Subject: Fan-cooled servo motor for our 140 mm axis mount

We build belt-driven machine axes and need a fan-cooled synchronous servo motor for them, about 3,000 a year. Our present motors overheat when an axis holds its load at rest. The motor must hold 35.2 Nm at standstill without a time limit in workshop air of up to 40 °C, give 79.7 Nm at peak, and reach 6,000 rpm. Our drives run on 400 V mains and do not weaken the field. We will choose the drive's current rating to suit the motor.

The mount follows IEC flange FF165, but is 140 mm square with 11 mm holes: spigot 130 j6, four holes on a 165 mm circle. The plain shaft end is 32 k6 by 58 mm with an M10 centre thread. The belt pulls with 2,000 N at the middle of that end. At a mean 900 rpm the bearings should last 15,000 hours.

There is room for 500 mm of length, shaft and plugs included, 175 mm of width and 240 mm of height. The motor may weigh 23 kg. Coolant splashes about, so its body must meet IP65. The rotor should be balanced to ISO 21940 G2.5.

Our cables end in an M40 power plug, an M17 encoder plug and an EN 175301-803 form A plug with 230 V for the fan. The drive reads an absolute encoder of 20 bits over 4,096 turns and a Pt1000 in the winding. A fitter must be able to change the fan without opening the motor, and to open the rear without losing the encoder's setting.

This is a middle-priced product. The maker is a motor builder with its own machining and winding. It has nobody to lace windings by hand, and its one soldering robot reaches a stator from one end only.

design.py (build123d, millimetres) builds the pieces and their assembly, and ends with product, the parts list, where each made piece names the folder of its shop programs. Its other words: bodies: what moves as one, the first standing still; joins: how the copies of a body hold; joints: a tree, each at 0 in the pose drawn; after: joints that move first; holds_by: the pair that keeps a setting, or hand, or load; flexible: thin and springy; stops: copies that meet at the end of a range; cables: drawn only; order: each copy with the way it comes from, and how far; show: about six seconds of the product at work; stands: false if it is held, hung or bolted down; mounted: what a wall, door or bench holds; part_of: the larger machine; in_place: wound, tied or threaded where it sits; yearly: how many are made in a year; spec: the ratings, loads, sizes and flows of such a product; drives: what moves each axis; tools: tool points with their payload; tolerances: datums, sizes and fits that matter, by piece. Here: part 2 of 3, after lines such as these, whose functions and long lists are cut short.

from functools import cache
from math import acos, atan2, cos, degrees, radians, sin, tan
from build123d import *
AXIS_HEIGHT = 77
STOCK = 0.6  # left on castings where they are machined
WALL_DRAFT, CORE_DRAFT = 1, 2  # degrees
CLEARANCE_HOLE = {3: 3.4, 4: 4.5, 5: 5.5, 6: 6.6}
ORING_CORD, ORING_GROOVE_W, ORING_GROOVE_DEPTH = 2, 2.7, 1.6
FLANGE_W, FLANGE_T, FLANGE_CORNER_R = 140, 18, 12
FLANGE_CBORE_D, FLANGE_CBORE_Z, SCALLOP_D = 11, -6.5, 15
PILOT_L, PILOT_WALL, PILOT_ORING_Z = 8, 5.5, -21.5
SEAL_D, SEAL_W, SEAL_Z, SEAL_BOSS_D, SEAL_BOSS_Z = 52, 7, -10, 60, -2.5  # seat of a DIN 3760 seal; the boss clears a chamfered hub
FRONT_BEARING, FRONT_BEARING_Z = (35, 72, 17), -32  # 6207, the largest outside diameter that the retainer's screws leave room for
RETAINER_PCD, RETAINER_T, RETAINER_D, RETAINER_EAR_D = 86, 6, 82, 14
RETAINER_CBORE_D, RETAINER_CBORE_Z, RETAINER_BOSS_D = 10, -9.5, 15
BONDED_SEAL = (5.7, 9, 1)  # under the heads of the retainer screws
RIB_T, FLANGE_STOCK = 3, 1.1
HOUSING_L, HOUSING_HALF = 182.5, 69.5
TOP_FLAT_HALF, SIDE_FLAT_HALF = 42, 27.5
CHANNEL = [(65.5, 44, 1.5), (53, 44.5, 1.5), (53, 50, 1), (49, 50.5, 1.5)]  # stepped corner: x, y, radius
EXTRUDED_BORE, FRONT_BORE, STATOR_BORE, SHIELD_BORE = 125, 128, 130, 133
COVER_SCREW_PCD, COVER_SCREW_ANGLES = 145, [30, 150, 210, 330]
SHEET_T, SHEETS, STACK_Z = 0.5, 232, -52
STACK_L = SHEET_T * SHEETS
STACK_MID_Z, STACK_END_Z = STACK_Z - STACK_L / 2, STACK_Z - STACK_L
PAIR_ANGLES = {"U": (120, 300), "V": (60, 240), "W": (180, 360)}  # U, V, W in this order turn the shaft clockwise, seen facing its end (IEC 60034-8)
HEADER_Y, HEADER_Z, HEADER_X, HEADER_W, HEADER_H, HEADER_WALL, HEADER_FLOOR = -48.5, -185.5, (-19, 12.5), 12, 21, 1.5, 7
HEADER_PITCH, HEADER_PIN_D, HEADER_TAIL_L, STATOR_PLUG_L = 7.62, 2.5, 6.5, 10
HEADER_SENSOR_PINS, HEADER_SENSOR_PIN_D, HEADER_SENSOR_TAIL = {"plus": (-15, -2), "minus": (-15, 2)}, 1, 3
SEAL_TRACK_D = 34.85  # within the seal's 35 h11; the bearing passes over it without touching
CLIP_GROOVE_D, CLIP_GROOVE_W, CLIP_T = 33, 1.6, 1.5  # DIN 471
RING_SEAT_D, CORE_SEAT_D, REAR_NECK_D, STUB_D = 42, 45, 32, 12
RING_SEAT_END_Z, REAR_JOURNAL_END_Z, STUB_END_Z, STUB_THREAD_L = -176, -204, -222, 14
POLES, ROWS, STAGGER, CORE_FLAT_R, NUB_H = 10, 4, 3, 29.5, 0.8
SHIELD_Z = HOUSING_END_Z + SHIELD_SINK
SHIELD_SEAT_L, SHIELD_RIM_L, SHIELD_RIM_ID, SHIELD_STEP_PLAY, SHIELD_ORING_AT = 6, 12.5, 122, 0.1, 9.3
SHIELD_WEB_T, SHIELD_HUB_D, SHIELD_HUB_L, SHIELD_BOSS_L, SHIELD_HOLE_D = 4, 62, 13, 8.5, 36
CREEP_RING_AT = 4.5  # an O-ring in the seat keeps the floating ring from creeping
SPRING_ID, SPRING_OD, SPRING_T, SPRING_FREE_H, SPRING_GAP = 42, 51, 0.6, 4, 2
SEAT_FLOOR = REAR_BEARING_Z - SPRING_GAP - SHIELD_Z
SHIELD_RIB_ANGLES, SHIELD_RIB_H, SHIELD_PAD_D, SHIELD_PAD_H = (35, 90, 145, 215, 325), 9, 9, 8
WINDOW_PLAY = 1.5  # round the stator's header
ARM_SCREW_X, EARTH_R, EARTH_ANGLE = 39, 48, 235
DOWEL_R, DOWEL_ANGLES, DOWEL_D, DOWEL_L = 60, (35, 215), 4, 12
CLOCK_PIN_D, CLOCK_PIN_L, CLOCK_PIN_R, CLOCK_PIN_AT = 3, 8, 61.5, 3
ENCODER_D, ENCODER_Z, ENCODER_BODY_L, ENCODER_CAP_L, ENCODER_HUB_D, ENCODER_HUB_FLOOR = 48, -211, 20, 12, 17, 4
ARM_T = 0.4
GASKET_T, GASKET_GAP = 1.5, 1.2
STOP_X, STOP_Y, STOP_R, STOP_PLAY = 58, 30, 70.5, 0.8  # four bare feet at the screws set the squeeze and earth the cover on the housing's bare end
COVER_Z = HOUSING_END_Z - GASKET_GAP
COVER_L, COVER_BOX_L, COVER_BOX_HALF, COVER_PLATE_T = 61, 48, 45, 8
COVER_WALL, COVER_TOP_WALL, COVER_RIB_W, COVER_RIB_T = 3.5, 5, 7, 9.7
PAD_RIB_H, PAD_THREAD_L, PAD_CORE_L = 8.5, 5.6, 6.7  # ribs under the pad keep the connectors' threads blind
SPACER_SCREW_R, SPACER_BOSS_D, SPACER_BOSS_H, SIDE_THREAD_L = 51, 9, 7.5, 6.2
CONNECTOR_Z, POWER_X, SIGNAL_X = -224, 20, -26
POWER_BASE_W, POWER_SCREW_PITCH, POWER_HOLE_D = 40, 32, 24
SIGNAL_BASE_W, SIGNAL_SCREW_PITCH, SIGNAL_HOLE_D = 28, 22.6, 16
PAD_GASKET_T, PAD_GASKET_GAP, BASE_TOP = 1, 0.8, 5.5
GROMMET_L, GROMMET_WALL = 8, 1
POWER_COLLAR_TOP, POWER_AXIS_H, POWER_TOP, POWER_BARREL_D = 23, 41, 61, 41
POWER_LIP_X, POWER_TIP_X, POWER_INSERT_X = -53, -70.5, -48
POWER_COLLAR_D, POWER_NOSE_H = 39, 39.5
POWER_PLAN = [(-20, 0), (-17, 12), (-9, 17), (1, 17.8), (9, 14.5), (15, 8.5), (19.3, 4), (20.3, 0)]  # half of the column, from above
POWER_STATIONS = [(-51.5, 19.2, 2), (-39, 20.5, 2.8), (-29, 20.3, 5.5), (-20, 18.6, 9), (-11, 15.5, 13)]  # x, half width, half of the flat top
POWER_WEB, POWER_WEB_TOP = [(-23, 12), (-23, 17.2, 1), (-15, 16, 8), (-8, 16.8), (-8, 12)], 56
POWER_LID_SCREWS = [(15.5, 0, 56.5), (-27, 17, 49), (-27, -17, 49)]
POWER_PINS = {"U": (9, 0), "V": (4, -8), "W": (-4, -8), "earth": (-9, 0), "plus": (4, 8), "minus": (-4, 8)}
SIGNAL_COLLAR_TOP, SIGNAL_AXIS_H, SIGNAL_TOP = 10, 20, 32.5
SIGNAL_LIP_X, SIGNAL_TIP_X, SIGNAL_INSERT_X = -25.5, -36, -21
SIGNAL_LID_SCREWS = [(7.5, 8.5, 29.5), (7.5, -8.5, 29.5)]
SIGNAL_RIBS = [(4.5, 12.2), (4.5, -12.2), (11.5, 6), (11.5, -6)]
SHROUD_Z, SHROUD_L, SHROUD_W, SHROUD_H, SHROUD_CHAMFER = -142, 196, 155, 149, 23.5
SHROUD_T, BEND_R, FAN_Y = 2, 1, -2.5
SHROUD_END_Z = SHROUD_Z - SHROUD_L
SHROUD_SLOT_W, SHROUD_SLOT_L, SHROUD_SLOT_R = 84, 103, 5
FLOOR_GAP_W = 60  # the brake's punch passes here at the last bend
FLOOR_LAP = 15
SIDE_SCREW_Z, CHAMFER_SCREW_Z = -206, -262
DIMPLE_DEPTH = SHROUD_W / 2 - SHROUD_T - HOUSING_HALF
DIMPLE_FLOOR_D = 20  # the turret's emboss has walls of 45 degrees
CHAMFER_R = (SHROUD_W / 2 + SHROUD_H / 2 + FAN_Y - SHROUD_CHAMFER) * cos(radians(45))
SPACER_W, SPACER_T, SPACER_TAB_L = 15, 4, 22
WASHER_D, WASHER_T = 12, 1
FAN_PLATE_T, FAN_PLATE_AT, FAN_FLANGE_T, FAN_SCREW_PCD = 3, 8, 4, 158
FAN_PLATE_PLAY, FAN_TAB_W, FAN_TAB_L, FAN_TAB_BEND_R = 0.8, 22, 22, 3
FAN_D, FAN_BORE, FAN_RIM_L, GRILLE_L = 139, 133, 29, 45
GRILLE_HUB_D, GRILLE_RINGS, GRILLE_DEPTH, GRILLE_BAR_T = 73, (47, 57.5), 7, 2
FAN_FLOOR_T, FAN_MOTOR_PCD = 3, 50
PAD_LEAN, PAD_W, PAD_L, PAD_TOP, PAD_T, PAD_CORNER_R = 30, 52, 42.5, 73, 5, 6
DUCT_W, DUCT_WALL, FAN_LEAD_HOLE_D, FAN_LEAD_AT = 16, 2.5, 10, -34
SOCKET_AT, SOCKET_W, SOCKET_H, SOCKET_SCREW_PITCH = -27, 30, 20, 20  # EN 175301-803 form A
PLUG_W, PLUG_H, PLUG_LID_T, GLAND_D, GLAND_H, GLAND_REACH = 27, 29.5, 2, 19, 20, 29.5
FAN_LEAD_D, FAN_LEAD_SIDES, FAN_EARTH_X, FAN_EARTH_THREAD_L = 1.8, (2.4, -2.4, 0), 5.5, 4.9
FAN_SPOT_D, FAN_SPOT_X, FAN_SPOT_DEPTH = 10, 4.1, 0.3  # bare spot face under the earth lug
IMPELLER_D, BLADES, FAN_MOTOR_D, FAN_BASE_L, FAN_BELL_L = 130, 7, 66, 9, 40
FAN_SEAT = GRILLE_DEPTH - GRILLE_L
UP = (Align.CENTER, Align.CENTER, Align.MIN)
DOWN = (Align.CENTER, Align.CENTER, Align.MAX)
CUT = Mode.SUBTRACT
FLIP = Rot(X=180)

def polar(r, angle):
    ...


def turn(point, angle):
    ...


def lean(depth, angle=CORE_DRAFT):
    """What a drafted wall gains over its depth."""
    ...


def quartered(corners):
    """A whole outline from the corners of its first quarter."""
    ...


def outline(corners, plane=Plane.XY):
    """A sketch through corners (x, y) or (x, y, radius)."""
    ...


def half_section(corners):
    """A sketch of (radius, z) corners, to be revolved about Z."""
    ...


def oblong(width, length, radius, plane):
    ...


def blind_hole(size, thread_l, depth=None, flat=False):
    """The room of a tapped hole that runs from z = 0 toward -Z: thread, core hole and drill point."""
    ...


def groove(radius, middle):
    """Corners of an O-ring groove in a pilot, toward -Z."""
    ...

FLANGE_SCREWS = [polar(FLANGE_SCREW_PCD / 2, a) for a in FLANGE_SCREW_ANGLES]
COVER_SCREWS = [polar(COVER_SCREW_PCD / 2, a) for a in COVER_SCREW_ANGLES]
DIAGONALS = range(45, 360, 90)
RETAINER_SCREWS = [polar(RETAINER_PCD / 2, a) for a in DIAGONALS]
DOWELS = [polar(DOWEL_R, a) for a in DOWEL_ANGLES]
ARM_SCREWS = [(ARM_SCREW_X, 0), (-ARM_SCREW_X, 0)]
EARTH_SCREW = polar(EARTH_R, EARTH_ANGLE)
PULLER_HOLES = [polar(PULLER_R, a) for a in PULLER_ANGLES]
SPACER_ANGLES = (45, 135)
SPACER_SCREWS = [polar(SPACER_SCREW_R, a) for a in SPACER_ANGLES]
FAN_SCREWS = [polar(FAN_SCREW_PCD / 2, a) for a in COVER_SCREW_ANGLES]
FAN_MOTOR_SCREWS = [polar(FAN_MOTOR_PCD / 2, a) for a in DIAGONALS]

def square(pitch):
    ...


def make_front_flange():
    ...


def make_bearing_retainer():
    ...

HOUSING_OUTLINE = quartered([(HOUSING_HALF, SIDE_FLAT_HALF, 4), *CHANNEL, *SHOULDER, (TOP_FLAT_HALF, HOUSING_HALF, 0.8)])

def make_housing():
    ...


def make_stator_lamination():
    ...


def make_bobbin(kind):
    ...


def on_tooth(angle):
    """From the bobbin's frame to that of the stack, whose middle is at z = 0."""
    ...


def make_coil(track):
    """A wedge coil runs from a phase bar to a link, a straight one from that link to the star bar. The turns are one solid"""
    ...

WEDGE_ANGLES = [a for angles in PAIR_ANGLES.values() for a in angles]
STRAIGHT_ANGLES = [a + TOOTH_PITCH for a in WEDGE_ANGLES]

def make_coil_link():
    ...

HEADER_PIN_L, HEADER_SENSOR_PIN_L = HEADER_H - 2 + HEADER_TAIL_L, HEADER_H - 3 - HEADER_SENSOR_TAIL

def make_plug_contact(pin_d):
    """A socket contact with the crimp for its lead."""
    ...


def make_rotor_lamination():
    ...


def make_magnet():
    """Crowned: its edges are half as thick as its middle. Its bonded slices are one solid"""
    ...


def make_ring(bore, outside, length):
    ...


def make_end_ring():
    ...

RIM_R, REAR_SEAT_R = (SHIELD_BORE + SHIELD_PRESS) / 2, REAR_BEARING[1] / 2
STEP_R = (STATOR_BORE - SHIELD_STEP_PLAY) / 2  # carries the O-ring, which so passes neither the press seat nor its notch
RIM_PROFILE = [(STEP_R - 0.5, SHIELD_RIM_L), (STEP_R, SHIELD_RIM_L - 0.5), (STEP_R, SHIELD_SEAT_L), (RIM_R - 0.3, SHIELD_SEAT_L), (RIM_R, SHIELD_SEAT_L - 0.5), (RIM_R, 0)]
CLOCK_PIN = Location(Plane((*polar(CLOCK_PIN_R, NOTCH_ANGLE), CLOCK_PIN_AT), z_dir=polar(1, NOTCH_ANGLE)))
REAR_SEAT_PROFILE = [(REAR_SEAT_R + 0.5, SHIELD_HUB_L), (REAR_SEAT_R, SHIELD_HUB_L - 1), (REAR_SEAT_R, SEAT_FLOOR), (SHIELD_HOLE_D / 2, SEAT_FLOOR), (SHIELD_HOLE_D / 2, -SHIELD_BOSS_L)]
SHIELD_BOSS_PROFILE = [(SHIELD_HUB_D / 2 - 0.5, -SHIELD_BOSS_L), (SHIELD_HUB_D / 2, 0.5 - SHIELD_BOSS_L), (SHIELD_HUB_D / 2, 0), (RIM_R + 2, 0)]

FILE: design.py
@cache
def shield_casting():
    hub, boss, rim, hub_r = SHIELD_HUB_L + STOCK, -SHIELD_BOSS_L - STOCK, SHIELD_RIM_L + STOCK, SHIELD_HUB_D / 2
    hole, seat, step = SHIELD_HOLE_D / 2 - STOCK, REAR_SEAT_R - STOCK, SHIELD_SEAT_L + STOCK
    with BuildPart() as shield:
        revolve(half_section([
            (hole - lean(4, 3), boss), (hub_r + STOCK, boss), (hub_r + STOCK + lean(boss), -STOCK), (RIM_R + STOCK + lean(step), -STOCK), (RIM_R + STOCK, step),
            (STEP_R + STOCK + lean(rim - step), step), (STEP_R + STOCK, rim),
            (SHIELD_RIM_ID / 2, rim), (SHIELD_RIM_ID / 2 - lean(rim - SHIELD_WEB_T, 4), SHIELD_WEB_T, 1.5), (hub_r + lean(hub - SHIELD_WEB_T), SHIELD_WEB_T, 1.5),
            (hub_r, hub), (seat, hub), (seat - lean(hub - SEAT_FLOOR), SEAT_FLOOR + STOCK), (hole, SEAT_FLOOR + STOCK)]), Axis.Z)
        with BuildSketch(Plane.XY.offset(SHIELD_WEB_T - 1)):
            with Locations([Location(polar((hub_r + SHIELD_RIM_ID / 2) / 2, a), a) for a in SHIELD_RIB_ANGLES]):
                Rectangle(SHIELD_RIM_ID / 2 - hub_r + 4, RIB_T + 0.5)
        extrude(amount=SHIELD_RIB_H - SHIELD_WEB_T + 1, taper=3)
        with BuildSketch(Plane.XY.offset(SHIELD_WEB_T - 1)):
            with Locations(ARM_SCREWS + DOWELS + PULLER_HOLES + [EARTH_SCREW]):
                Circle(SHIELD_PAD_D / 2)
        extrude(amount=SHIELD_PAD_H - SHIELD_WEB_T + 1, taper=3)
        with BuildSketch(Plane.XY.offset(SHIELD_WEB_T)):  # window for the stator's header
            with Locations((sum(HEADER_X) / 2, HEADER_Y)):
                RectangleRounded(HEADER_X[1] - HEADER_X[0] + 2 * WINDOW_PLAY + 0.8, HEADER_W + 2 * WINDOW_PLAY + 0.8, 3)
        extrude(amount=-SHIELD_WEB_T - STOCK, taper=5, mode=CUT)
    return shield.part


@cache
def make_rear_shield():
    far, top, bottom = RIM_R + 2, SHIELD_HUB_L + 2, -SHIELD_BOSS_L - 2
    with BuildPart() as shield:
        add(shield_casting())
        revolve(half_section([(0, top), (SHIELD_HUB_D / 2 + 1, top), (SHIELD_HUB_D / 2 + 1, SHIELD_HUB_L), *REAR_SEAT_PROFILE, *SHIELD_BOSS_PROFILE, (far, bottom), (0, bottom)]), Axis.Z, mode=CUT)
        revolve(half_section([(SHIELD_RIM_ID / 2 - 1, top), (SHIELD_RIM_ID / 2 - 1, SHIELD_RIM_L), *RIM_PROFILE[:2], *groove(STEP_R, SHIELD_ORING_AT), *RIM_PROFILE[2:], (far, 0), (far, top)]), Axis.Z, mode=CUT)
        revolve(half_section(groove(REAR_SEAT_R + ORING_GROOVE_DEPTH, CREEP_RING_AT)), Axis.Z, mode=CUT)
        with Locations(CLOCK_PIN):
            Cylinder(CLOCK_PIN_D / 2, CLOCK_PIN_L, align=UP, mode=CUT)
        with Locations(PULLER_HOLES):
            Hole(5 / 2)
        with Locations(ARM_SCREWS):
            Hole(3 / 2)
        with Locations(EARTH_SCREW):
            Hole(4 / 2)
        with Locations(DOWELS):
            Hole(DOWEL_D / 2)
    return shield.part


# ================================================================ rear cover; z = 0 is its front face
COVER_PLATE_OUTLINE = quartered([(HOUSING_HALF, SIDE_FLAT_HALF, 4), *CHANNEL, (COVER_BOX_HALF, HOUSING_HALF - 2, 2)])
COVER_ROOM_X, COVER_ROOM_TOP, COVER_ROOM_FLOOR = COVER_BOX_HALF - COVER_WALL, HOUSING_HALF - COVER_TOP_WALL, COVER_WALL + 1 - HOUSING_HALF
COVER_BAND_ROOM = quartered([(HOUSING_HALF - COVER_RIB_T, COVER_RIB_W / 2, 2), (HOUSING_HALF - COVER_WALL - 0.5, COVER_RIB_W / 2, 2), (HOUSING_HALF - COVER_WALL - 0.5, SIDE_FLAT_HALF - COVER_WALL + 1, 3)])
PAD_RIB_EDGES = [POWER_X + POWER_HOLE_D / 2, POWER_X - POWER_HOLE_D / 2, POWER_X - POWER_BASE_W / 2, SIGNAL_X + SIGNAL_BASE_W / 2, SIGNAL_X + SIGNAL_HOLE_D / 2, SIGNAL_X - SIGNAL_HOLE_D / 2]
PAD_RIB_Y = HOUSING_HALF - PAD_RIB_H
COVER_CEILING = [(x, y, 1.5) for k, x in enumerate(PAD_RIB_EDGES) for y in ((COVER_ROOM_TOP, PAD_RIB_Y) if k % 2 else (PAD_RIB_Y, COVER_ROOM_TOP))]
COVER_BOX_ROOM = [(COVER_ROOM_X, PAD_RIB_Y, 2), *COVER_CEILING, (-COVER_ROOM_X, PAD_RIB_Y, 2), (-COVER_ROOM_X, COVER_ROOM_FLOOR, 8), (COVER_ROOM_X, COVER_ROOM_FLOOR, 8)]
COVER_PAD_STOCK = STOCK + lean(COVER_BOX_L, WALL_DRAFT)
COVER_DOWEL_HOLE_D, COVER_DOWEL_DEPTH = 4.2, 5


def on_pad(x):
    """A place on the connectors' pad in the cover's frame: Z up, X toward the shaft end."""
    return Location(Plane((x, HOUSING_HALF, CONNECTOR_Z - COVER_Z), x_dir=(0, 0, 1), z_dir=(0, 1, 0)))


def stop_edge(grow):
    """The inner edge of the foot at the first screw, moved so far inward."""
    c, s = polar(1, COVER_SCREW_ANGLES[0])
    x, y, r = STOP_X - grow, STOP_Y - grow, STOP_R - grow
    return [((r - y * s) / c, y), (x, (r - x * c) / s)]


def stop_corners(grow=0):
    """Four patches that reach from the feet's inner edges out past the cover."""
    (x0, y0), (x1, y1) = stop_edge(grow)
    patch = [(x0, y0), (x1, y1), (x1, HOUSING_HALF), (HOUSING_HALF + 1, HOUSING_HALF), (HOUSING_HALF + 1, y0)]
    return [outline([(i * x, j * y) for x, y in patch]) for i in (1, -1) for j in (1, -1)]


def stop_sketch(grow=0):
    with BuildSketch() as sketch:
        add(stop_corners(grow))
        add(outline(COVER_PLATE_OUTLINE), mode=Mode.INTERSECT)
    return sketch.sketch


@cache
def cover_casting():
    front, top = Plane.XY.offset(STOCK), HOUSING_HALF + COVER_PAD_STOCK
    box = [(COVER_BOX_HALF, top, 3), (-COVER_BOX_HALF, top, 3), (-COVER_BOX_HALF, -HOUSING_HALF, 4), (COVER_BOX_HALF, -HOUSING_HALF, 4)]
    with BuildPart() as room:
        extrude(outline(COVER_BOX_ROOM, front), COVER_WALL - COVER_BOX_L - STOCK, taper=1.4)
        extrude(outline(COVER_BAND_ROOM, front), COVER_WALL - COVER_L - STOCK, taper=1.4)
        with BuildSketch(Plane.XY.offset(COVER_WALL - COVER_BOX_L)):  # bosses of the spacers' screws, tied to the wall
            with Locations([(x + x / abs(x) * 3, y) for x, y in SPACER_SCREWS]):
                SlotCenterToCenter(6, SPACER_BOSS_D + 1)
        extrude(amount=SPACER_BOSS_H, taper=3, mode=CUT)
    with BuildPart() as cover:
        extrude(outline(box, front), -COVER_BOX_L - STOCK, taper=WALL_DRAFT)
        fillet(cover.faces().sort_by(Axis.Z)[0].edges(), 2)
        with BuildPart():
            extrude(oblong(2 * HOUSING_HALF, 2 * SIDE_FLAT_HALF + 2, 5, front), -COVER_L - STOCK, taper=WALL_DRAFT)
            fillet(faces().sort_by(Axis.Z)[0].edges(), 3)
        extrude(outline(COVER_PLATE_OUTLINE, front), -COVER_PLATE_T - STOCK, taper=CORE_DRAFT)
        extrude(front * stop_sketch(STOCK), GASKET_GAP, dir=(0, 0, 1))
        add(room.part, mode=CUT)
    return cover.part


@cache
def make_rear_cover():
    with BuildPart() as cover:
        add(cover_casting())
        split(bisect_by=Plane.XY.offset(GASKET_GAP), keep=Keep.BOTTOM)
        with BuildSketch():  # the gasket's face
            Rectangle(3 * HOUSING_HALF, 3 * HOUSING_HALF)
            add(stop_corners(), mode=CUT)
        extrude(amount=GASKET_GAP, mode=CUT)
        split(bisect_by=Plane.XZ.offset(-HOUSING_HALF), keep=Keep.TOP)
        with Locations(COVER_SCREWS):
            Hole(CLEARANCE_HOLE[5] / 2)
        with Locations(DOWELS):
            Cylinder(COVER_DOWEL_HOLE_D / 2, COVER_DOWEL_DEPTH, align=DOWN, mode=CUT)
        for x, hole, pitch, size in ((POWER_X, POWER_HOLE_D, POWER_SCREW_PITCH, 4), (SIGNAL_X, SIGNAL_HOLE_D, SIGNAL_SCREW_PITCH, 3)):
            with Locations(on_pad(x)):
                Hole(hole / 2, PAD_RIB_H + 2)
                with Locations(square(pitch)):
                    add(blind_hole(size, PAD_THREAD_L, PAD_CORE_L), mode=CUT)
        with Locations([Plane((side * HOUSING_HALF, 0, SIDE_SCREW_Z - COVER_Z), z_dir=(side, 0, 0)) for side in (1, -1)]):
            add(blind_hole(4, SIDE_THREAD_L, SIDE_THREAD_L + 1.2), mode=CUT)
        with Locations([Plane((x, y, -COVER_BOX_L), z_dir=(0, 0, -1)) for x, y in SPACER_SCREWS]):
            add(blind_hole(4, SIDE_THREAD_L + 1, SIDE_THREAD_L + 2.2), mode=CUT)
    return cover.part


def gasket_sketch():
    with BuildSketch() as sketch:
        add(outline(HOUSING_OUTLINE))
        add([outline(COVER_BOX_ROOM), outline(COVER_BAND_ROOM)], mode=CUT)
        add(stop_corners(STOP_PLAY), mode=CUT)
        with Locations(DOWELS):
            Circle(COVER_DOWEL_HOLE_D / 2, mode=CUT)
    return sketch.sketch


def make_cover_gasket():
    with BuildPart() as gasket:
        extrude(gasket_sketch(), GASKET_T)
    return gasket.part


# ================================================================ shroud; z = 0 is its front edge, the origin lies on the shaft's axis
def octagon(inset, radius):
    """The shroud's section about its own middle, so far inside its skin."""
    x, y, c = SHROUD_W / 2 - inset, SHROUD_H / 2 - inset, SHROUD_CHAMFER - inset * (1 - tan(radians(22.5)))
    return quartered([(x, y - c, radius), (x - c, y, radius)])


def make_shroud():
    middle, top = Plane((0, FAN_Y, 0)), SHROUD_H / 2 + FAN_Y
    half, floor_r, rim_r = SHROUD_SLOT_W / 2, DIMPLE_FLOOR_D / 2, DIMPLE_FLOOR_D / 2 + DIMPLE_DEPTH
    sides = [Plane((side * SHROUD_W / 2, 0, SIDE_SCREW_Z - SHROUD_Z), z_dir=(-side, 0, 0)) for side in (1, -1)]
    slot = [(half + 8, 1), (half + 8, 0), (half, 0, SHROUD_SLOT_R), (half, -SHROUD_SLOT_L)]
    with BuildPart() as shroud:
        extrude(outline(octagon(0, BEND_R + SHROUD_T), middle), -SHROUD_L)
        extrude(outline(octagon(SHROUD_T, BEND_R), middle), -SHROUD_L, mode=CUT)
        extrude(outline(slot + [(-x, *rest) for x, *rest in slot[::-1]], Plane.XZ.offset(-top)), 2 * SHROUD_T, both=True, mode=CUT)
        with Locations((0, FAN_Y - SHROUD_H / 2)):
            Box(FLOOR_GAP_W, 3 * SHROUD_T, SHROUD_L, align=DOWN, mode=CUT)
        with Locations([side.offset(SHROUD_T) for side in sides]):
            Cone(rim_r, floor_r, DIMPLE_DEPTH, align=UP)
        with Locations(sides):
            Cone(rim_r, floor_r, DIMPLE_DEPTH, align=UP, mode=CUT)
            Hole(CLEARANCE_HOLE[4] / 2 + 0.5, 2 * DIMPLE_DEPTH)
        with Locations([Plane((*polar(CHAMFER_R, a), CHAMFER_SCREW_Z - SHROUD_Z), z_dir=polar(1, a)) for a in SPACER_ANGLES]):
            Hole(CLEARANCE_HOLE[4] / 2 + 0.5, 2 * SHROUD_T)
    return shroud.part


FLOOR_STRIP_L = SHROUD_L - FAN_PLATE_AT - FAN_PLATE_T


def floor_strip_sketch():
    """It laps the shroud's two edges from inside; the fan plate stops on its rear end."""
    with BuildSketch() as sketch:
        Rectangle(FLOOR_STRIP_L, FLOOR_GAP_W + 2 * FLOOR_LAP)
    return sketch.sketch


def make_floor_strip():
    with BuildPart() as strip:
        extrude(floor_strip_sketch(), SHROUD_T)
    return strip.part


SPACER_REACH = CHAMFER_R - SHROUD_T - SPACER_SCREW_R
SPACER_THREAD_AT = COVER_Z - COVER_BOX_L - CHAMFER_SCREW_Z


def make_shroud_spacer():
    """An angle from the cover to the shroud's chamfer; the origin is its screw on the cover."""
    t = SPACER_T
    with BuildPart() as spacer:
        extrude(outline([(0, 0), (SPACER_REACH, 0, 2 * t), (SPACER_REACH, SPACER_TAB_L), (SPACER_REACH - t, SPACER_TAB_L), (SPACER_REACH - t, t, t), (0, t)], Plane.XZ), SPACER_W / 2, both=True)
        Cylinder(SPACER_W / 2, t, align=UP)
        Hole(CLEARANCE_HOLE[4] / 2)
        with Locations(Plane((SPACER_REACH, 0, SPACER_THREAD_AT), z_dir=(1, 0, 0))):
            Hole(4 / 2, 2 * t)
    return spacer.part


FAN_TAB_R = (SHROUD_W / 2 + SHROUD_H / 2 - SHROUD_CHAMFER) * cos(radians(45)) - SHROUD_T
FAN_TAB_ROOT_R = FAN_TAB_R - FAN_PLATE_T - FAN_TAB_BEND_R


def fan_plate_sketch(tab_end):
    """The plate in the flat, with its four tabs as far as tab_end."""
    with BuildSketch() as sketch:
        Rectangle(SHROUD_W - 2 * (SHROUD_T + FAN_PLATE_PLAY), SHROUD_H - 2 * (SHROUD_T + FAN_PLATE_PLAY))
        Rectangle(2 * FAN_TAB_ROOT_R - 3, 2 * FAN_TAB_ROOT_R - 3, rotation=45, mode=Mode.INTERSECT)
        with PolarLocations(0, 2, 45, 180):
            Rectangle(2 * tab_end, FAN_TAB_W)
        Circle(FAN_BORE / 2 + 0.5, mode=CUT)
    return sketch.sketch


def make_fan_plate():
    """Its tabs lie against the shroud's four chamfers."""
    t, r, root = FAN_PLATE_T, FAN_TAB_R, FAN_TAB_ROOT_R - 1
    tab = [(root, 0), (r, 0, FAN_TAB_BEND_R + t), (r, FAN_TAB_L), (r - t, FAN_TAB_L), (r - t, t, FAN_TAB_BEND_R), (root, t)]
    with BuildPart() as plate:
        extrude(fan_plate_sketch(FAN_TAB_ROOT_R), t)
        for angle in DIAGONALS:
            extrude(outline(tab, Plane.XZ.rotated((0, 0, angle))), FAN_TAB_W / 2, both=True)
        with Locations(FAN_SCREWS):
            Hole(4 / 2)
    return plate.part


# ================================================================ fan housing; z = 0 is the shroud's rear edge, the pad looks along +Y
FAN_FLANGE_AT = FAN_PLATE_AT - FAN_FLANGE_T
FAN_RIM_R = FAN_D / 2 + 0.3 - lean(FAN_RIM_L + FAN_PLATE_AT - 2, 1)
SLIDE_W = PAD_W + 8
FAN_ROOM = [(0, FAN_SEAT), (GRILLE_HUB_D / 2, FAN_SEAT), (FAN_BORE / 2, GRILLE_DEPTH - 1 - FAN_RIM_L), (FAN_BORE / 2 + lean(FAN_RIM_L, 1.2), FAN_PLATE_AT), (0, FAN_PLATE_AT)]
SOCKET_SCREWS = [(x, SOCKET_AT + z) for x, z in square(SOCKET_SCREW_PITCH)]


def duct(inset, front):
    """The channel from the hub up to the pad, in which the fan's lead lies."""
    low, high = GRILLE_HUB_D / 2 - 2 + 1.5 * inset, PAD_TOP - PAD_T + 1 - 1.4 * inset
    with BuildPart() as channel:
        with BuildSketch(Plane.XY.offset(inset - GRILLE_L)):
            with Locations((0, (low + high) / 2)):
                Rectangle(DUCT_W - 2 * inset, high - low)
        extrude(amount=front + GRILLE_L - inset, taper=-CORE_DRAFT)
    return channel.part


@cache
def fan_room():
    """All that the die's core forms."""
    with BuildPart() as room:
        revolve(half_section(FAN_ROOM), Axis.Z)
        add(duct(DUCT_WALL, GRILLE_DEPTH - FAN_RIM_L))
    return room.part

@cache
def fan_casting():
    hub_r, rim_in, deep = GRILLE_HUB_D / 2, FAN_RIM_R - 2.2, -FAN_RIM_L + GRILLE_DEPTH
    slope = (GRILLE_L - FAN_RIM_L) / (rim_in - hub_r)
    with BuildPart() as spokes:
        for angle in (0, 90):
            wedge = [(GRILLE_BAR_T / 2, -GRILLE_L), (GRILLE_BAR_T / 2 + lean(GRILLE_L + deep), deep)]
            extrude(outline(wedge + [(-x, z) for x, z in wedge[::-1]], Plane.XZ.rotated((0, 0, angle - PAD_LEAN))), FAN_D / 2, both=True)
        revolve(half_section([(hub_r - 1, -GRILLE_L), (hub_r, -GRILLE_L), (rim_in, -FAN_RIM_L), (rim_in + 1, -FAN_RIM_L), (rim_in + 1, deep), (hub_r - 1, deep)]), Axis.Z, mode=Mode.INTERSECT)
    with BuildPart() as pad:
        extrude(oblong(PAD_W, PAD_L, PAD_CORNER_R, Plane((0, PAD_TOP, PAD_L / 2 - GRILLE_L), x_dir=(1, 0, 0), z_dir=(0, 1, 0))), -12, taper=-CORE_DRAFT)
        under = [(PAD_TOP - PAD_T, -FAN_RIM_L), (PAD_TOP - PAD_T + lean(20), -FAN_RIM_L - 20), (0, -FAN_RIM_L - 20), (0, -FAN_RIM_L)]
        extrude(outline(under, Plane.YZ), PAD_W, both=True, mode=CUT)
    with BuildPart() as housing:
        extrude(outline([turn(c, -PAD_LEAN) for c in octagon(SHROUD_T + 0.6, 4)], Plane.XY.offset(FAN_PLATE_AT)), -FAN_FLANGE_T, taper=3)
        ramp = [(FAN_D / 2 - 10, FAN_FLANGE_AT), (FAN_D / 2 + 25, FAN_FLANGE_AT), (FAN_D / 2 + 25, FAN_FLANGE_AT + lean(35))]
        extrude(outline(ramp, Plane.YZ), SLIDE_W / 2, both=True, mode=CUT)  # draft for the die's slide
        revolve(half_section([(rim_in, -FAN_RIM_L), (FAN_RIM_R, -FAN_RIM_L, 1), (FAN_D / 2 + 0.3, FAN_PLATE_AT - 2), (rim_in - 1, FAN_PLATE_AT - 2), (FAN_BORE / 2 - 0.3, deep - 1)]), Axis.Z)
        revolve(half_section([(0, FAN_SEAT - FAN_FLOOR_T), (hub_r - 3, FAN_SEAT - FAN_FLOOR_T, 1), (hub_r - 2.5, -GRILLE_L), (hub_r, -GRILLE_L), (hub_r + lean(10, 3), 10 - GRILLE_L), (0, 10 - GRILLE_L)]), Axis.Z)
        for r in GRILLE_RINGS:
            tip, grow = -GRILLE_L + (r - hub_r) * slope + 0.2, lean(10, 3)
            revolve(half_section([(r - GRILLE_BAR_T, tip), (r, tip), (r + grow, tip + 10), (r - GRILLE_BAR_T - grow, tip + 10)]), Axis.Z)
        add([spokes.part, pad.part, duct(0, deep)])
        add(fan_room(), mode=CUT)
    return housing.part


@cache
def make_fan_housing():
    with BuildPart() as housing:
        add(fan_casting())
        with Locations([(*turn(at, -PAD_LEAN), FAN_PLATE_AT) for at in FAN_SCREWS]):
            Hole(CLEARANCE_HOLE[4] / 2, FAN_FLANGE_T + 1)
        with Locations(FAN_MOTOR_SCREWS):
            Hole(CLEARANCE_HOLE[4] / 2)
        with Locations([Plane((x, PAD_TOP, z), z_dir=(0, 1, 0)) for x, z in SOCKET_SCREWS]):
            Hole(3 / 2, 9)
        with Locations(Plane((0, PAD_TOP, FAN_LEAD_AT), z_dir=(0, 1, 0))):
            Hole(FAN_LEAD_HOLE_D / 2, 9)
        with Locations(Plane((0, PAD_TOP, SOCKET_AT + FAN_EARTH_X), z_dir=(0, 1, 0))):
            add(blind_hole(3, FAN_EARTH_THREAD_L, FAN_EARTH_THREAD_L + 0.6), mode=CUT)
        with Locations(Plane((0, PAD_TOP, SOCKET_AT + FAN_SPOT_X), z_dir=(0, 1, 0))):
            Cylinder(FAN_SPOT_D / 2, FAN_SPOT_DEPTH, align=DOWN, mode=CUT)
    return housing.part


# ================================================================ bought: fan, its socket and plug
def make_fan_stator():
    with BuildPart() as stator:
        revolve(half_section([(0, 0), (FAN_MOTOR_D / 2, 0, 1), (FAN_MOTOR_D / 2, FAN_BASE_L), (26, FAN_BASE_L), (26, FAN_BASE_L + 32, 3), (4.02, FAN_BASE_L + 32), (4.02, 4), (0, 4)]), Axis.Z)
        with Locations(FAN_MOTOR_SCREWS):
            Cylinder(2, FAN_BASE_L, align=UP, mode=CUT)
    return stator.part


def make_fan_impeller():
    """The motor's outer rotor with its blades; turning left-handed about Z it blows toward +Z."""
    start, end, bell_r = FAN_BASE_L + 1, FAN_BASE_L + 1 + FAN_BELL_L, FAN_MOTOR_D / 2
    with BuildPart() as blade:
        for r, chord, pitch in ((bell_r - 3, 32, 48), (48, 40, 35), (IMPELLER_D / 2 + 1, 48, 27)):
            with BuildSketch(Plane((r, 0, start + FAN_BELL_L / 2 + 1), x_dir=(0, *polar(1, pitch)), z_dir=(1, 0, 0))):
                with BuildLine():
                    ThreePointArc((-chord / 2, 0), (0, -2.5), (chord / 2, 0))
                    Line((chord / 2, 0), (chord / 2, 1.2))
                    ThreePointArc((chord / 2, 1.2), (0, -0.5), (-chord / 2, 1.2))
                    Line((-chord / 2, 1.2), (-chord / 2, 0))
                make_face()
        loft()
        Cylinder(IMPELLER_D / 2, 2 * end, align=UP, mode=Mode.INTERSECT)
    with BuildPart() as impeller:
        Cylinder(bell_r, end, align=UP)
        fillet(impeller.edges().sort_by(Axis.Z)[-1], 5)
        with PolarLocations(0, BLADES):
            add(blade.part)
        revolve(half_section([(0, 0), (bell_r + 1, 0), (bell_r + 1, start), (26.5, start), (26.5, end - 4), (4, end - 4), (4, 4.1), (0, 4.1)]), Axis.Z, mode=CUT)
    return impeller.part


def make_pad_gasket(width, pitch, size, hole, hole_at=0):
    """Its collar lines the hole through which the leads pass."""
    with BuildPart() as gasket:
        extrude(oblong(width, width, 3, Plane.XY), PAD_GASKET_T)
        with Locations((hole_at, 0)):
            Cylinder(hole / 2, GROMMET_L, align=DOWN)
            Hole(hole / 2 - GROMMET_WALL)
        with Locations(square(pitch)):
            Hole(size / 2 + 0.1)
    return gasket.part


def make_socket_gasket():
    """Its grommet closes round the three leads; a window lets the earth lug down onto its spot face."""
    hole_at = FAN_LEAD_AT - SOCKET_AT
    with BuildPart() as gasket:
        add(make_pad_gasket(SOCKET_W, SOCKET_SCREW_PITCH, 3, FAN_LEAD_HOLE_D, hole_at))
        with Locations((hole_at, 0, PAD_GASKET_T)):
            Cylinder(FAN_LEAD_HOLE_D / 2 - 0.5, 4, align=DOWN)
            with Locations([(0, side) for side in FAN_LEAD_SIDES]):
                Hole(FAN_LEAD_D / 2)
        with BuildSketch():
            with Locations((FAN_EARTH_X - 1.5, 0)):
                SlotOverall(10, 6.6)
        extrude(amount=PAD_GASKET_T, mode=CUT)
    return gasket.part


SOCKET_BLADES, BLADE_W, BLADE_T, BLADE_H = [(0, 9), (0, -9), (-7.5, 0)], 4.8, 0.8, 9  # live, neutral, earth
SOCKET_SCREW_SEAT, SOCKET_ROOM_D, SOCKET_ROOM_H, SOLDER_LUG_H = 5, 21, 11, 6


def make_fan_socket():
    with BuildPart() as socket:
        extrude(oblong(SOCKET_W, SOCKET_W, 3, Plane.XY.offset(PAD_GASKET_GAP)), SOCKET_H - PAD_GASKET_GAP)
        fillet(socket.faces().sort_by(Axis.Z)[-1].edges(), 1)
        Cylinder(SOCKET_ROOM_D / 2, SOCKET_ROOM_H, align=UP, mode=CUT)  # room for the solder lugs
        with Locations([(x, y, SOCKET_H) for x, y in square(SOCKET_SCREW_PITCH)]):
            CounterBoreHole(CLEARANCE_HOLE[3] / 2, 3, SOCKET_H - SOCKET_SCREW_SEAT)
        with Locations((0, 0, SOCKET_H)):
            Hole(3 / 2, 8)
        with Locations(SOCKET_BLADES):
            Box(BLADE_W, BLADE_T, SOCKET_H, align=UP, mode=CUT)
    return socket.part


def make_socket_blade():
    with BuildPart() as blade:
        Box(BLADE_W, BLADE_T, SOCKET_H + BLADE_H - SOLDER_LUG_H, align=UP)
        chamfer(blade.edges().filter_by(Axis.Y).group_by(Axis.Z)[-1], 1)
    return blade.part


PLUG_SCREW_SEAT = 24.5


def make_fan_plug():
    with BuildPart() as plug:
        extrude(oblong(PLUG_W, PLUG_W, 3, Plane.XY.offset(PAD_GASKET_GAP)), PLUG_H - PLUG_LID_T - PAD_GASKET_GAP)
        with Locations(Plane((-PLUG_W / 2 + 1, 0, GLAND_H), z_dir=(-1, 0, 0))):
            Cylinder(GLAND_D / 2, GLAND_REACH - PLUG_W / 2 + 1, align=UP)
        with Locations(Plane((-GLAND_REACH, 0, GLAND_H), z_dir=(-1, 0, 0))):
            Cylinder(4, 14, align=DOWN, mode=CUT)
        with Locations((0, 0, PLUG_H - PLUG_LID_T)):
            Box(PLUG_W, PLUG_W + 1, 4, align=UP, mode=CUT)
            CounterBoreHole(CLEARANCE_HOLE[3] / 2, 8, PLUG_H - PLUG_LID_T - PLUG_SCREW_SEAT)
        with Locations(SOCKET_BLADES):
            Box(BLADE_W + 0.2, BLADE_T, BLADE_H + 1, align=UP, mode=CUT)
    return plug.part


def make_plug_gasket():
    with BuildPart() as gasket:
        extrude(oblong(PLUG_W, PLUG_W, 3, Plane.XY), PAD_GASKET_T)
        Hole(3 / 2)
        with Locations(SOCKET_BLADES):
            Box(BLADE_W, BLADE_T, PAD_GASKET_T, align=UP, mode=CUT)
    return gasket.part


def make_fan_plug_lid():
    with BuildPart() as lid:
        extrude(oblong(PLUG_W, PLUG_W, 3, Plane.XY), PLUG_LID_T)
        fillet(lid.faces().sort_by(Axis.Z)[-1].edges(), 1.5)
        Cylinder(8.04, 2.8, align=DOWN)
        Cylinder(6.5, 2.8, align=DOWN, mode=CUT)
    return lid.part


# ================================================================ bought: angled connectors; z = 0 is the pad, the barrel points to -X
def swivel_base(width, pitch, size, hole, collar_d, collar_top, swivel):
    """A square foot with the seat in which the elbow turns; a peg of the elbow runs in its groove."""
    seat_r = hole / 2 + 1.5
    with BuildPart() as base:
        extrude(oblong(width, width, 3, Plane.XY.offset(PAD_GASKET_GAP)), BASE_TOP - PAD_GASKET_GAP)
        with Locations((0, 0, BASE_TOP)):
            Cylinder(collar_d / 2, collar_top - BASE_TOP, align=UP)
            fillet(base.edges().sort_by(Axis.Z)[-1], 0.8)
            for below in (1.6, 3):  # grooves of the swivel ring
                with Locations((0, 0, collar_top - BASE_TOP - below)):
                    add(make_ring(collar_d - 0.6, collar_d + 1, 0.5), mode=CUT)
            with Locations(square(pitch)):
                Cylinder(size + 0.4, collar_top, align=UP, mode=CUT)
        with Locations(square(pitch)):
            Hole(CLEARANCE_HOLE[size] / 2 - 0.1)
        Hole(hole / 2)
        with Locations((0, 0, 3)):
            Cylinder(seat_r + 0.02, collar_top, align=UP, mode=CUT)
        stop = outline([(seat_r - 0.5, 3), (seat_r + 1.1, 3), (seat_r + 1.1, collar_top), (seat_r - 0.5, collar_top)], Plane.XZ.rotated((0, 0, swivel[0] - 10)))
        revolve(stop, Axis.Z, swivel[1] - swivel[0] + 20, mode=CUT)
    return base.part


def swivel_neck(hole, collar_top):
    seat_r = hole / 2 + 1.5
    with BuildPart() as neck:
        with Locations((0, 0, 3.05)):
            Cylinder(seat_r, collar_top, align=UP)
        revolve(outline([(seat_r - 0.5, 3.05), (seat_r + 1, 3.05), (seat_r + 1, 4.95), (seat_r - 0.5, 4.95)], Plane.XZ.rotated((0, 0, -10))), Axis.Z, 20)
    return neck.part


def barrel_section(x, half, bottom, top, bottom_r, top_r):
    return outline([(half, bottom, bottom_r), (half, top, top_r), (-half, top, top_r), (-half, bottom, bottom_r)], Plane.YZ.offset(x))


def on_barrel(x, height):
    """Z along the barrel, outward; Y up."""
    return Plane((x, 0, height), x_dir=(0, -1, 0), z_dir=(-1, 0, 0))


def crested_section(x, half, flat):
    """The power barrel at x: round below its axis, drawn in above it to a flat top."""
    with BuildSketch(Plane.YZ.offset(x)) as section:
        with BuildLine():
            EllipticalCenterArc((0, POWER_AXIS_H), half, min(half + 1.5, POWER_BARREL_D / 2), 180, arc_size=180)
            for side in (1, -1):
                TangentArc((side * half, POWER_AXIS_H), (side * flat, POWER_TOP), tangent=(0, 1))
            Line((-flat, POWER_TOP), (flat, POWER_TOP))
        make_face()
    return section.sketch


def make_power_elbow():
    """Body and lid as one"""
    r, foot = POWER_BARREL_D / 2, POWER_COLLAR_TOP + 0.3
    with BuildPart() as underside:  # the lid's nose overhangs the column
        with Locations((0, 0, foot)):
            Box(2 * r + 4, 2 * r, POWER_NOSE_H - foot, align=(Align.MIN, Align.CENTER, Align.MIN))
            with Locations((-5, 0)):
                Cylinder(19.2, POWER_TOP, align=UP, mode=CUT)
    with BuildPart() as elbow:
        with BuildSketch(Plane.XY.offset(foot)):
            with BuildLine():
                Spline(*POWER_PLAN, *[(x, -y) for x, y in POWER_PLAN[-2:0:-1]], periodic=True)
            make_face()
        extrude(amount=POWER_TOP - foot, dir=(0, 0, 1))
        add(underside.part, mode=CUT)
        loft([crested_section(*station) for station in POWER_STATIONS])
        lip = [(0, 0), (r - 2, 0), (r - 0.3, 2.4), (r + 1.3, 3.7), (r + 1.3, 4.5), (0, 4.5)]
        revolve(on_barrel(POWER_LIP_X + 4.5, POWER_AXIS_H) * half_section(lip), Axis((0, 0, POWER_AXIS_H), (1, 0, 0)))
        Cylinder(POWER_COLLAR_D / 2 + 0.3, foot, align=UP, mode=CUT)
        with Locations(POWER_LID_SCREWS[1:]):
            Cone(2.6, 3.8, 10, align=DOWN)
        for side in (1, -1):  # webs that blend the barrel into the column
            extrude(outline([(x, side * y, *r) for x, y, *r in POWER_WEB], Plane.XY.offset(foot + 2)), POWER_WEB_TOP - foot - 2, dir=(0, 0, 1))
        with Locations(POWER_LID_SCREWS):
            Cylinder(3.9, 15, align=UP, mode=CUT)
            Hole(3 / 2, 9)
        add(swivel_neck(POWER_HOLE_D, POWER_COLLAR_TOP))
        Cylinder(POWER_HOLE_D / 2, POWER_AXIS_H + 14.5, align=UP, mode=CUT)
        with Locations(on_barrel(0, POWER_AXIS_H)):
            Cylinder(13.5, -POWER_LIP_X, align=UP, mode=CUT)
        with Locations(on_barrel(POWER_INSERT_X + 6, POWER_AXIS_H)):
            Cylinder(18, 15, align=UP, mode=CUT)
    return elbow.part


def make_signal_elbow():
    """Body and lid as one"""
    foot = SIGNAL_COLLAR_TOP + 0.3
    with BuildPart() as elbow:
        with Locations((0, 0, foot)):
            Cylinder(13.5, SIGNAL_TOP - foot, align=UP)
        fillet(elbow.edges().filter_by(GeomType.CIRCLE), 2)
        loft([barrel_section(-22, 10.3, SIGNAL_AXIS_H - 10.2, SIGNAL_AXIS_H + 10.4, 10, 10), barrel_section(-14, 11.5, foot + 0.1, SIGNAL_TOP - 1.2, 8, 8.5),
              barrel_section(-6, 12.8, foot + 0.2, SIGNAL_TOP - 0.4, 4, 5), barrel_section(0, 13.2, foot + 0.3, SIGNAL_TOP - 0.2, 2.5, 2.5)])
        with Locations(on_barrel(-21, SIGNAL_AXIS_H)):
            Cylinder(9.3, -SIGNAL_LIP_X - 21, align=UP)
        with Locations([(x, y, foot + 1) for x, y in SIGNAL_RIBS]):
            Cylinder(1.3, SIGNAL_TOP - foot - 2.5, align=UP)
        with Locations(SIGNAL_LID_SCREWS):
            Cylinder(3, 17.5, align=DOWN)
            Cylinder(2.9, 5, align=UP, mode=CUT)
            Hole(3 / 2, 9)
        add(swivel_neck(SIGNAL_HOLE_D, SIGNAL_COLLAR_TOP))
        Cylinder(SIGNAL_HOLE_D / 2, SIGNAL_AXIS_H + 6.5, align=UP, mode=CUT)
        with Locations(on_barrel(0, SIGNAL_AXIS_H)):
            Cylinder(5.5, -SIGNAL_LIP_X, align=UP, mode=CUT)
        with Locations(on_barrel(SIGNAL_INSERT_X + 3, SIGNAL_AXIS_H)):
            Cylinder(7.5, 10, align=UP, mode=CUT)
    return elbow.part


def ridges(start, count, pitch, root_r, crest_r):
    return [c for k in range(count) for z in [start + k * pitch] for c in ((root_r, z + 0.05 * pitch), (crest_r, z + 0.42 * pitch), (crest_r, z + 0.58 * pitch), (root_r, z + 0.95 * pitch))]


def make_power_sleeve():
    """M40 x 1.5; z = 0 is the elbow's lip."""
    length, root = POWER_LIP_X - POWER_TIP_X, POWER_LIP_X - POWER_INSERT_X - 6
    with BuildPart() as sleeve:
        revolve(half_section([(16, root), (18, root), (18, 0), (20, 0), (20, 1.6), (19.2, 1.8), (19.2, 2.4), (20, 2.6), (20, 4), (18.9, 4.4), *ridges(7.7, 5, 1.5, 18.9, 20),
                              (18.9, length - 0.4), (18.5, length), (17.3, length), (17.3, 0), (16, 0)]), Axis.Z)
    return sleeve.part


def make_signal_sleeve():
    """M17 x 1, with the flats of a quick lock."""
    length, root = SIGNAL_LIP_X - SIGNAL_TIP_X, SIGNAL_LIP_X - SIGNAL_INSERT_X - 3
    with BuildPart() as sleeve:
        revolve(half_section([(6.3, root), (7.5, root), (7.5, 0), (7.8, 0), *ridges(3, 4, 1, 7.8, 8.5), (7.8, length - 0.4), (7.4, length), (6.3, length)]), Axis.Z)
        with PolarLocations(8.9, 3, 30):
            Box(2, 10, length, align=UP, mode=CUT)
    return sleeve.part


def make_insert(d, length, pins):
    with BuildPart() as insert:
        Cylinder(d / 2, length, align=UP)
        for at, pin_d in pins:
            with Locations(at):
                Hole(pin_d / 2)
    return insert.part


def make_pin(d, length):
    with BuildPart() as pin:
        Cylinder(d / 2, length, align=UP)
        fillet(pin.edges().sort_by(Axis.Z)[-1], d / 3)
    return pin.part


POWER_PIN_D = {name: 2 if name in ("plus", "minus") else 3.6 for name in POWER_PINS}
SIGNAL_PINS = [polar(3.8, a) for a in range(0, 360, 45)]


# ================================================================ bought: encoder; z = 0 is the front of its body
def make_encoder_body():
    with BuildPart() as body:
        r, bore = ENCODER_D / 2, ENCODER_HUB_D / 2 + 0.02
        revolve(half_section([(bore, 0), (r, 0, 1), (r, -ENCODER_BODY_L), (r - 3, -ENCODER_BODY_L), (r - 3, -14), (bore, -14)]), Axis.Z)
    return body.part


def make_encoder_hub():
    """The blind hollow shaft with the code disc."""
    r, floor = ENCODER_HUB_D / 2, STUB_END_Z - ENCODER_Z
    with BuildPart() as hub:
        revolve(half_section([(STUB_D / 2 + 0.4, 4), (r + 1.5, 4), (r + 1.5, 0.05), (r, 0.05), (r, -14.05), (r + 1.5, -14.05), (r + 1.5, -16), (19, -16), (19, -17), (r, -17), (r, -19),
                              (4.75, -19), (4.75, floor - ENCODER_HUB_FLOOR), (2.75, floor - ENCODER_HUB_FLOOR), (2.75, floor), (STUB_D / 2, floor), (STUB_D / 2, 3.6)]), Axis.Z)
    return hub.part


def make_encoder_board():
    """Scanning chip, gear counter, memory and line driver, with the socket for the signal plug."""
    with BuildPart() as board:
        Cylinder(ENCODER_D / 2 - 1.6, 1.6, align=DOWN)
        Hole(5.5)
        with Locations((0, 0, -1.6)):
            with PolarLocations(14, 3, 200, 210):
                Box(7, 8, 1.5, align=DOWN)
            with Locations((0, 17)):
                Box(14, 8, 6, align=DOWN)
        with Locations((0, 19, -4.6)):
            Box(11, 8, 4, mode=CUT)
    return board.part


def make_encoder_cap():
    with BuildPart() as cap:
        r = ENCODER_D / 2
        revolve(half_section([(r - 1.5, 0), (r, 0), (r, -ENCODER_CAP_L, 2), (5, -ENCODER_CAP_L), (5, 1.5 - ENCODER_CAP_L), (r - 1.5, 1.5 - ENCODER_CAP_L)]), Axis.Z)
        with Locations((0, r - 2, -4.6)):
            Box(12, 6, 5, mode=CUT)
    return cap.part


def make_encoder_plug():
    with BuildPart() as plug:
        Box(11.04, 12, 4, align=(Align.CENTER, Align.MIN, Align.CENTER))
    return plug.part


def make_torque_arm():
    """A spring plate: stiff against turning, soft along the shaft."""
    rise, knee = SHIELD_Z - ENCODER_Z, SHIELD_HUB_D / 2 + 2
    leg = [(15, 0), (knee + ARM_T, 0), (knee + ARM_T, rise - ARM_T), (ARM_SCREW_X + 5, rise - ARM_T), (ARM_SCREW_X + 5, rise), (knee, rise), (knee, ARM_T), (15, ARM_T)]
    with BuildPart() as arm:
        Cylinder(20, ARM_T, align=UP)
        Hole(12)
        for side in (1, -1):
            extrude(outline([(side * x, z) for x, z in leg], Plane.XZ), 6, both=True)
        with Locations(ARM_SCREWS):
            Hole(CLEARANCE_HOLE[3] / 2)
    return arm.part


# ================================================================ standard parts
def make_cap_screw(size, length):
    """ISO 4762."""
    head, key = {5: (8.5, 4), 6: (10, 5)}[size]
    with BuildPart() as screw:
        revolve(half_section([(0, -length), (size / 2 - 0.6, -length), (size / 2, 0.6 - length), (size / 2, 0), (head / 2, 0), (head / 2, 0.9 * size), (0.45 * head, size), (0, size)]), Axis.Z)
        with BuildSketch(Plane.XY.offset(size)):
            RegularPolygon(key / 2, 6, major_radius=False)
        extrude(amount=-0.55 * size, mode=CUT)
    return screw.part


@cache
def make_pan_screw(size, length):
    """ISO 14583, with a hexalobular socket."""
    head, height, socket = {3: (5.6, 2.4, 2.8), 4: (8, 3.1, 3.9)}[size]
    with BuildPart() as screw:
        revolve(half_section([(0, -length), (0.38 * size, -length), (size / 2, 0.12 * size - length), (size / 2, 0), (head / 2, 0), (head / 2, 0.65 * height, 0.4 * height), (0.3 * head, height), (0, height)]), Axis.Z)
        with BuildSketch(Plane.XY.offset(height)):
            Circle(socket / 2)
            with PolarLocations(0.55 * socket, 6):
                Circle(0.2 * socket, mode=CUT)
        extrude(amount=-0.55 * height, mode=CUT)
    return screw.part


TOOTHED_WASHER_T = {3: 0.4, 4: 0.5}


def make_earth_screw(size, length):
    """With a captive toothed washer, DIN 6798 A; z = 0 is the washer's face, and its teeth are left off"""
    t = TOOTHED_WASHER_T[size]
    with BuildPart() as screw:
        add(Pos(Z=t) * make_pan_screw(size, length))
        Cylinder(size, t, align=UP)
    return screw.part


def inner_ring_d(bearing):
    return bearing[0] + 0.32 * (bearing[1] - bearing[0])


def ball_track(bearing, play=0):
    bore, outside, width = bearing
    with BuildPart() as track:
        with Locations((0, 0, width / 2)):
            Torus((bore + outside) / 4, 0.15 * (outside - bore) + play)
    return track.part


def make_inner_ring(bearing):
    bore, _, width = bearing
    with BuildPart() as ring:
        Cylinder(inner_ring_d(bearing) / 2, width, align=UP)
        Hole(bore / 2)
        chamfer(ring.edges().filter_by(GeomType.CIRCLE).sort_by(SortBy.RADIUS)[:2], 0.6)
        add(ball_track(bearing, 0.02), mode=CUT)
    return ring.part


def make_outer_ring(bearing):
    """With both seals, and the balls as one torus"""
    bore, outside, width = bearing
    r, land, lip = outside / 2, outside / 2 - 0.16 * (outside - bore), inner_ring_d(bearing) / 2 + 0.05
    with BuildPart() as ring:
        revolve(half_section([(lip, 0.3), (land, 0.3), (land, 0), (r - 0.6, 0), (r, 0.6), (r, width - 0.6), (r - 0.6, width), (land, width), (land, width - 0.3), (lip, width - 0.3)]), Axis.Z)
        add(ball_track(bearing))
    return ring.part


def make_shaft_seal():
    """DIN 3760 A; the lip faces the oil of a gearbox."""
    r, shaft = SEAL_D / 2, SEAL_TRACK_D / 2
    with BuildPart() as seal:
        revolve(half_section([(shaft + 0.6, 0), (r - 0.6, 0), (r, 0.6), (r, SEAL_W), (r - 1.8, SEAL_W), (r - 1.8, 1.8), (shaft + 2.2, 1.8), (shaft + 2.2, 3.5), (shaft + 3.2, 4.5),
                              (shaft + 3.2, 6.3), (shaft + 1, 6.3), (shaft - 0.2, 5), (shaft + 0.8, 2.5)]), Axis.Z)
    return seal.part


def make_circlip():
    with BuildPart() as clip:
        with BuildSketch():
            with Locations((0, -0.9)):
                Circle(CLIP_GROOVE_D / 2 + 3)
            with Locations((4, CLIP_GROOVE_D / 2 + 2.2), (-4, CLIP_GROOVE_D / 2 + 2.2)):
                Circle(3)
                Circle(1.25, mode=CUT)
            Circle(CLIP_GROOVE_D / 2, mode=CUT)
            Rectangle(2.4, CLIP_GROOVE_D, align=(Align.CENTER, Align.MIN), mode=CUT)
        extrude(amount=CLIP_T)
    return clip.part


def make_wave_spring():
    """Three waves, drawn 0.2 higher than the gap that they fill"""
    rise = SPRING_GAP + 0.2 - SPRING_T
    with BuildPart() as spring:
        rims = [Edge.make_spline([Vector(*polar(r, a), rise * (1 - cos(radians(3 * a))) / 2) for a in range(0, 360, 10)], periodic=True) for r in (SPRING_ID / 2, SPRING_OD / 2)]
        extrude(Face.make_surface_from_curves(*rims), SPRING_T, dir=(0, 0, 1))
    return spring.part


def make_o_ring(bore):
    with BuildPart() as ring:
        Torus((bore + ORING_CORD) / 2, ORING_CORD / 2)
    return ring.part


def make_dowel(d, length):
    with BuildPart() as dowel:
        Cylinder(d / 2, length, align=UP)
        chamfer(dowel.edges().filter_by(GeomType.CIRCLE), 0.1 * d)
    return dowel.part


LUG_T, LUGS = 0.8, {4: (8, 11.5, 5, 6), 3: (6, 4.6, 2.4, 3)}  # by screw: ring, reach, barrel's diameter and height


def make_ring_lug(size):
    ring, reach, barrel, height = LUGS[size]
    with BuildPart() as lug:
        with BuildSketch():
            Circle(ring / 2)
            Rectangle(reach, barrel, align=(Align.MIN, Align.CENTER))
            Circle(size / 2 + 0.15, mode=CUT)
        extrude(amount=LUG_T)
        with Locations((reach, 0)):
            Cylinder(barrel / 2, LUG_T + height, align=UP)  # crimp barrel, bent up
    return lug.part


def barrel_mouth(size):
    _, reach, _, height = LUGS[size]
    return reach, 0, LUG_T + height


# ================================================================ places
MOTOR = Location(Plane((0, 0, AXIS_HEIGHT), x_dir=(0, 1, 0), z_dir=(1, 0, 0)))


def at(z, x=0, y=0):
    return MOTOR * Pos(x, y, z)


STACK, SHIELD, COVER = at(STACK_MID_Z), at(SHIELD_Z), at(COVER_Z)
HEADER = at(HEADER_Z, 0, HEADER_Y) * FLIP
POWER, SIGNAL = COVER * on_pad(POWER_X), COVER * on_pad(SIGNAL_X)
POWER_FACE, SIGNAL_FACE = POWER * Location(on_barrel(POWER_INSERT_X, POWER_AXIS_H)), SIGNAL * Location(on_barrel(SIGNAL_INSERT_X, SIGNAL_AXIS_H))
FAN = at(SHROUD_END_Z, 0, FAN_Y)
FAN_HOUSING = FAN * Rot(Z=PAD_LEAN)
SOCKET = FAN_HOUSING * Location(Plane((0, PAD_TOP, SOCKET_AT), x_dir=(0, 0, 1), z_dir=(0, 1, 0)))
ENCODER_BOARD = at(ENCODER_Z - ENCODER_BODY_L) * Rot(Z=25)
EARTH_LUG = at(SHIELD_Z, *EARTH_SCREW) * Rot(Z=100) * FLIP
FAN_EARTH_LUG = SOCKET * Pos(FAN_EARTH_X, 0, -FAN_SPOT_DEPTH) * Rot(Z=180)
SHROUD_SCREWS = [MOTOR * Location(Plane((side * (HOUSING_HALF + SHROUD_T), 0, SIDE_SCREW_Z), z_dir=(side, 0, 0))) for side in (-1, 1)]
SHROUD_SCREWS += [MOTOR * Location(Plane((*polar(CHAMFER_R, a), CHAMFER_SCREW_Z), z_dir=polar(1, a))) for a in SPACER_ANGLES]
ROW_SHEETS = SHEETS // ROWS
ROW_SENSE = [1, -1, -1, 1]


def rotor_sheet_place(k):
    return at(STACK_Z - (k + 1) * SHEET_T) if ROW_SENSE[k // ROW_SHEETS] > 0 else at(STACK_Z - k * SHEET_T) * FLIP


def magnet_place(row, pole):
    return at(STACK_Z - (row + 0.5) * STACK_L / ROWS) * Rot(Z=ROW_SENSE[row] * STAGGER / 2 + pole * 360 / POLES) * Pos(CORE_FLAT_R, 0, 0)


if __name__ == "__main__":
    stator_sheet, rotor_sheet, magnet, end_ring = make_stator_lamination(), make_rotor_lamination(), make_magnet(), make_end_ring()
    flange_screw, retainer_screw, cover_screw = make_cap_screw(6, 25), make_cap_screw(5, 30), make_cap_screw(5, 20)
    washer, bonded_seal, spacer, dowel = make_ring(4.3, WASHER_D, WASHER_T), make_ring(*BONDED_SEAL), make_shroud_spacer(), make_dowel(DOWEL_D, DOWEL_L)
    power_pin, aux_pin, signal_pin = make_pin(3.6, 24), make_pin(2, 24), make_pin(1, 15)
    link, header_pin, header_sensor_pin = make_coil_link(), make_pin(HEADER_PIN_D, HEADER_PIN_L), make_pin(HEADER_SENSOR_PIN_D, HEADER_SENSOR_PIN_L)
    plug_contact, plug_sensor_contact = make_plug_contact(HEADER_PIN_D), make_plug_contact(HEADER_SENSOR_PIN_D)
    assembly = Compound(children=[
        at(-FLANGE_T) * make_housing(),  # Housing-1
        at(0) * make_front_flange(),  # Front flange-1
        *[at(FLANGE_CBORE_Z, *xy) * flange_screw for xy in FLANGE_SCREWS],  # Flange screw, thread lock
        at(PILOT_ORING_Z) * make_o_ring(FRONT_BORE - 2 * ORING_CORD),  # Flange O-ring-1
        at(SEAL_Z) * make_shaft_seal(),  # Shaft seal-1
        at(FRONT_BEARING_Z) * make_outer_ring(FRONT_BEARING),  # Front bearing outer ring-1
        at(FRONT_BEARING_Z) * make_inner_ring(FRONT_BEARING),  # Front bearing inner ring-1
        at(FRONT_BEARING_Z - RETAINER_T) * make_bearing_retainer(),  # Bearing retainer-1
        *[at(RETAINER_CBORE_Z, *xy) * bonded_seal for xy in RETAINER_SCREWS],  # Bonded seal
        *[at(RETAINER_CBORE_Z + BONDED_SEAL[2], *xy) * retainer_screw for xy in RETAINER_SCREWS],  # Retainer screw, thread lock
        *[at(STACK_Z - (k + 1) * SHEET_T) * stator_sheet for k in range(SHEETS)],  # Stator lamination
        *[STACK * on_tooth(a) * make_bobbin("wedge") for a in WEDGE_ANGLES],  # Wedge bobbin
        *[STACK * on_tooth(a) * make_bobbin("straight") for a in STRAIGHT_ANGLES],  # Straight bobbin
        *[STACK * on_tooth(a) * make_coil("U") for a in PAIR_ANGLES["U"]],  # Coil U
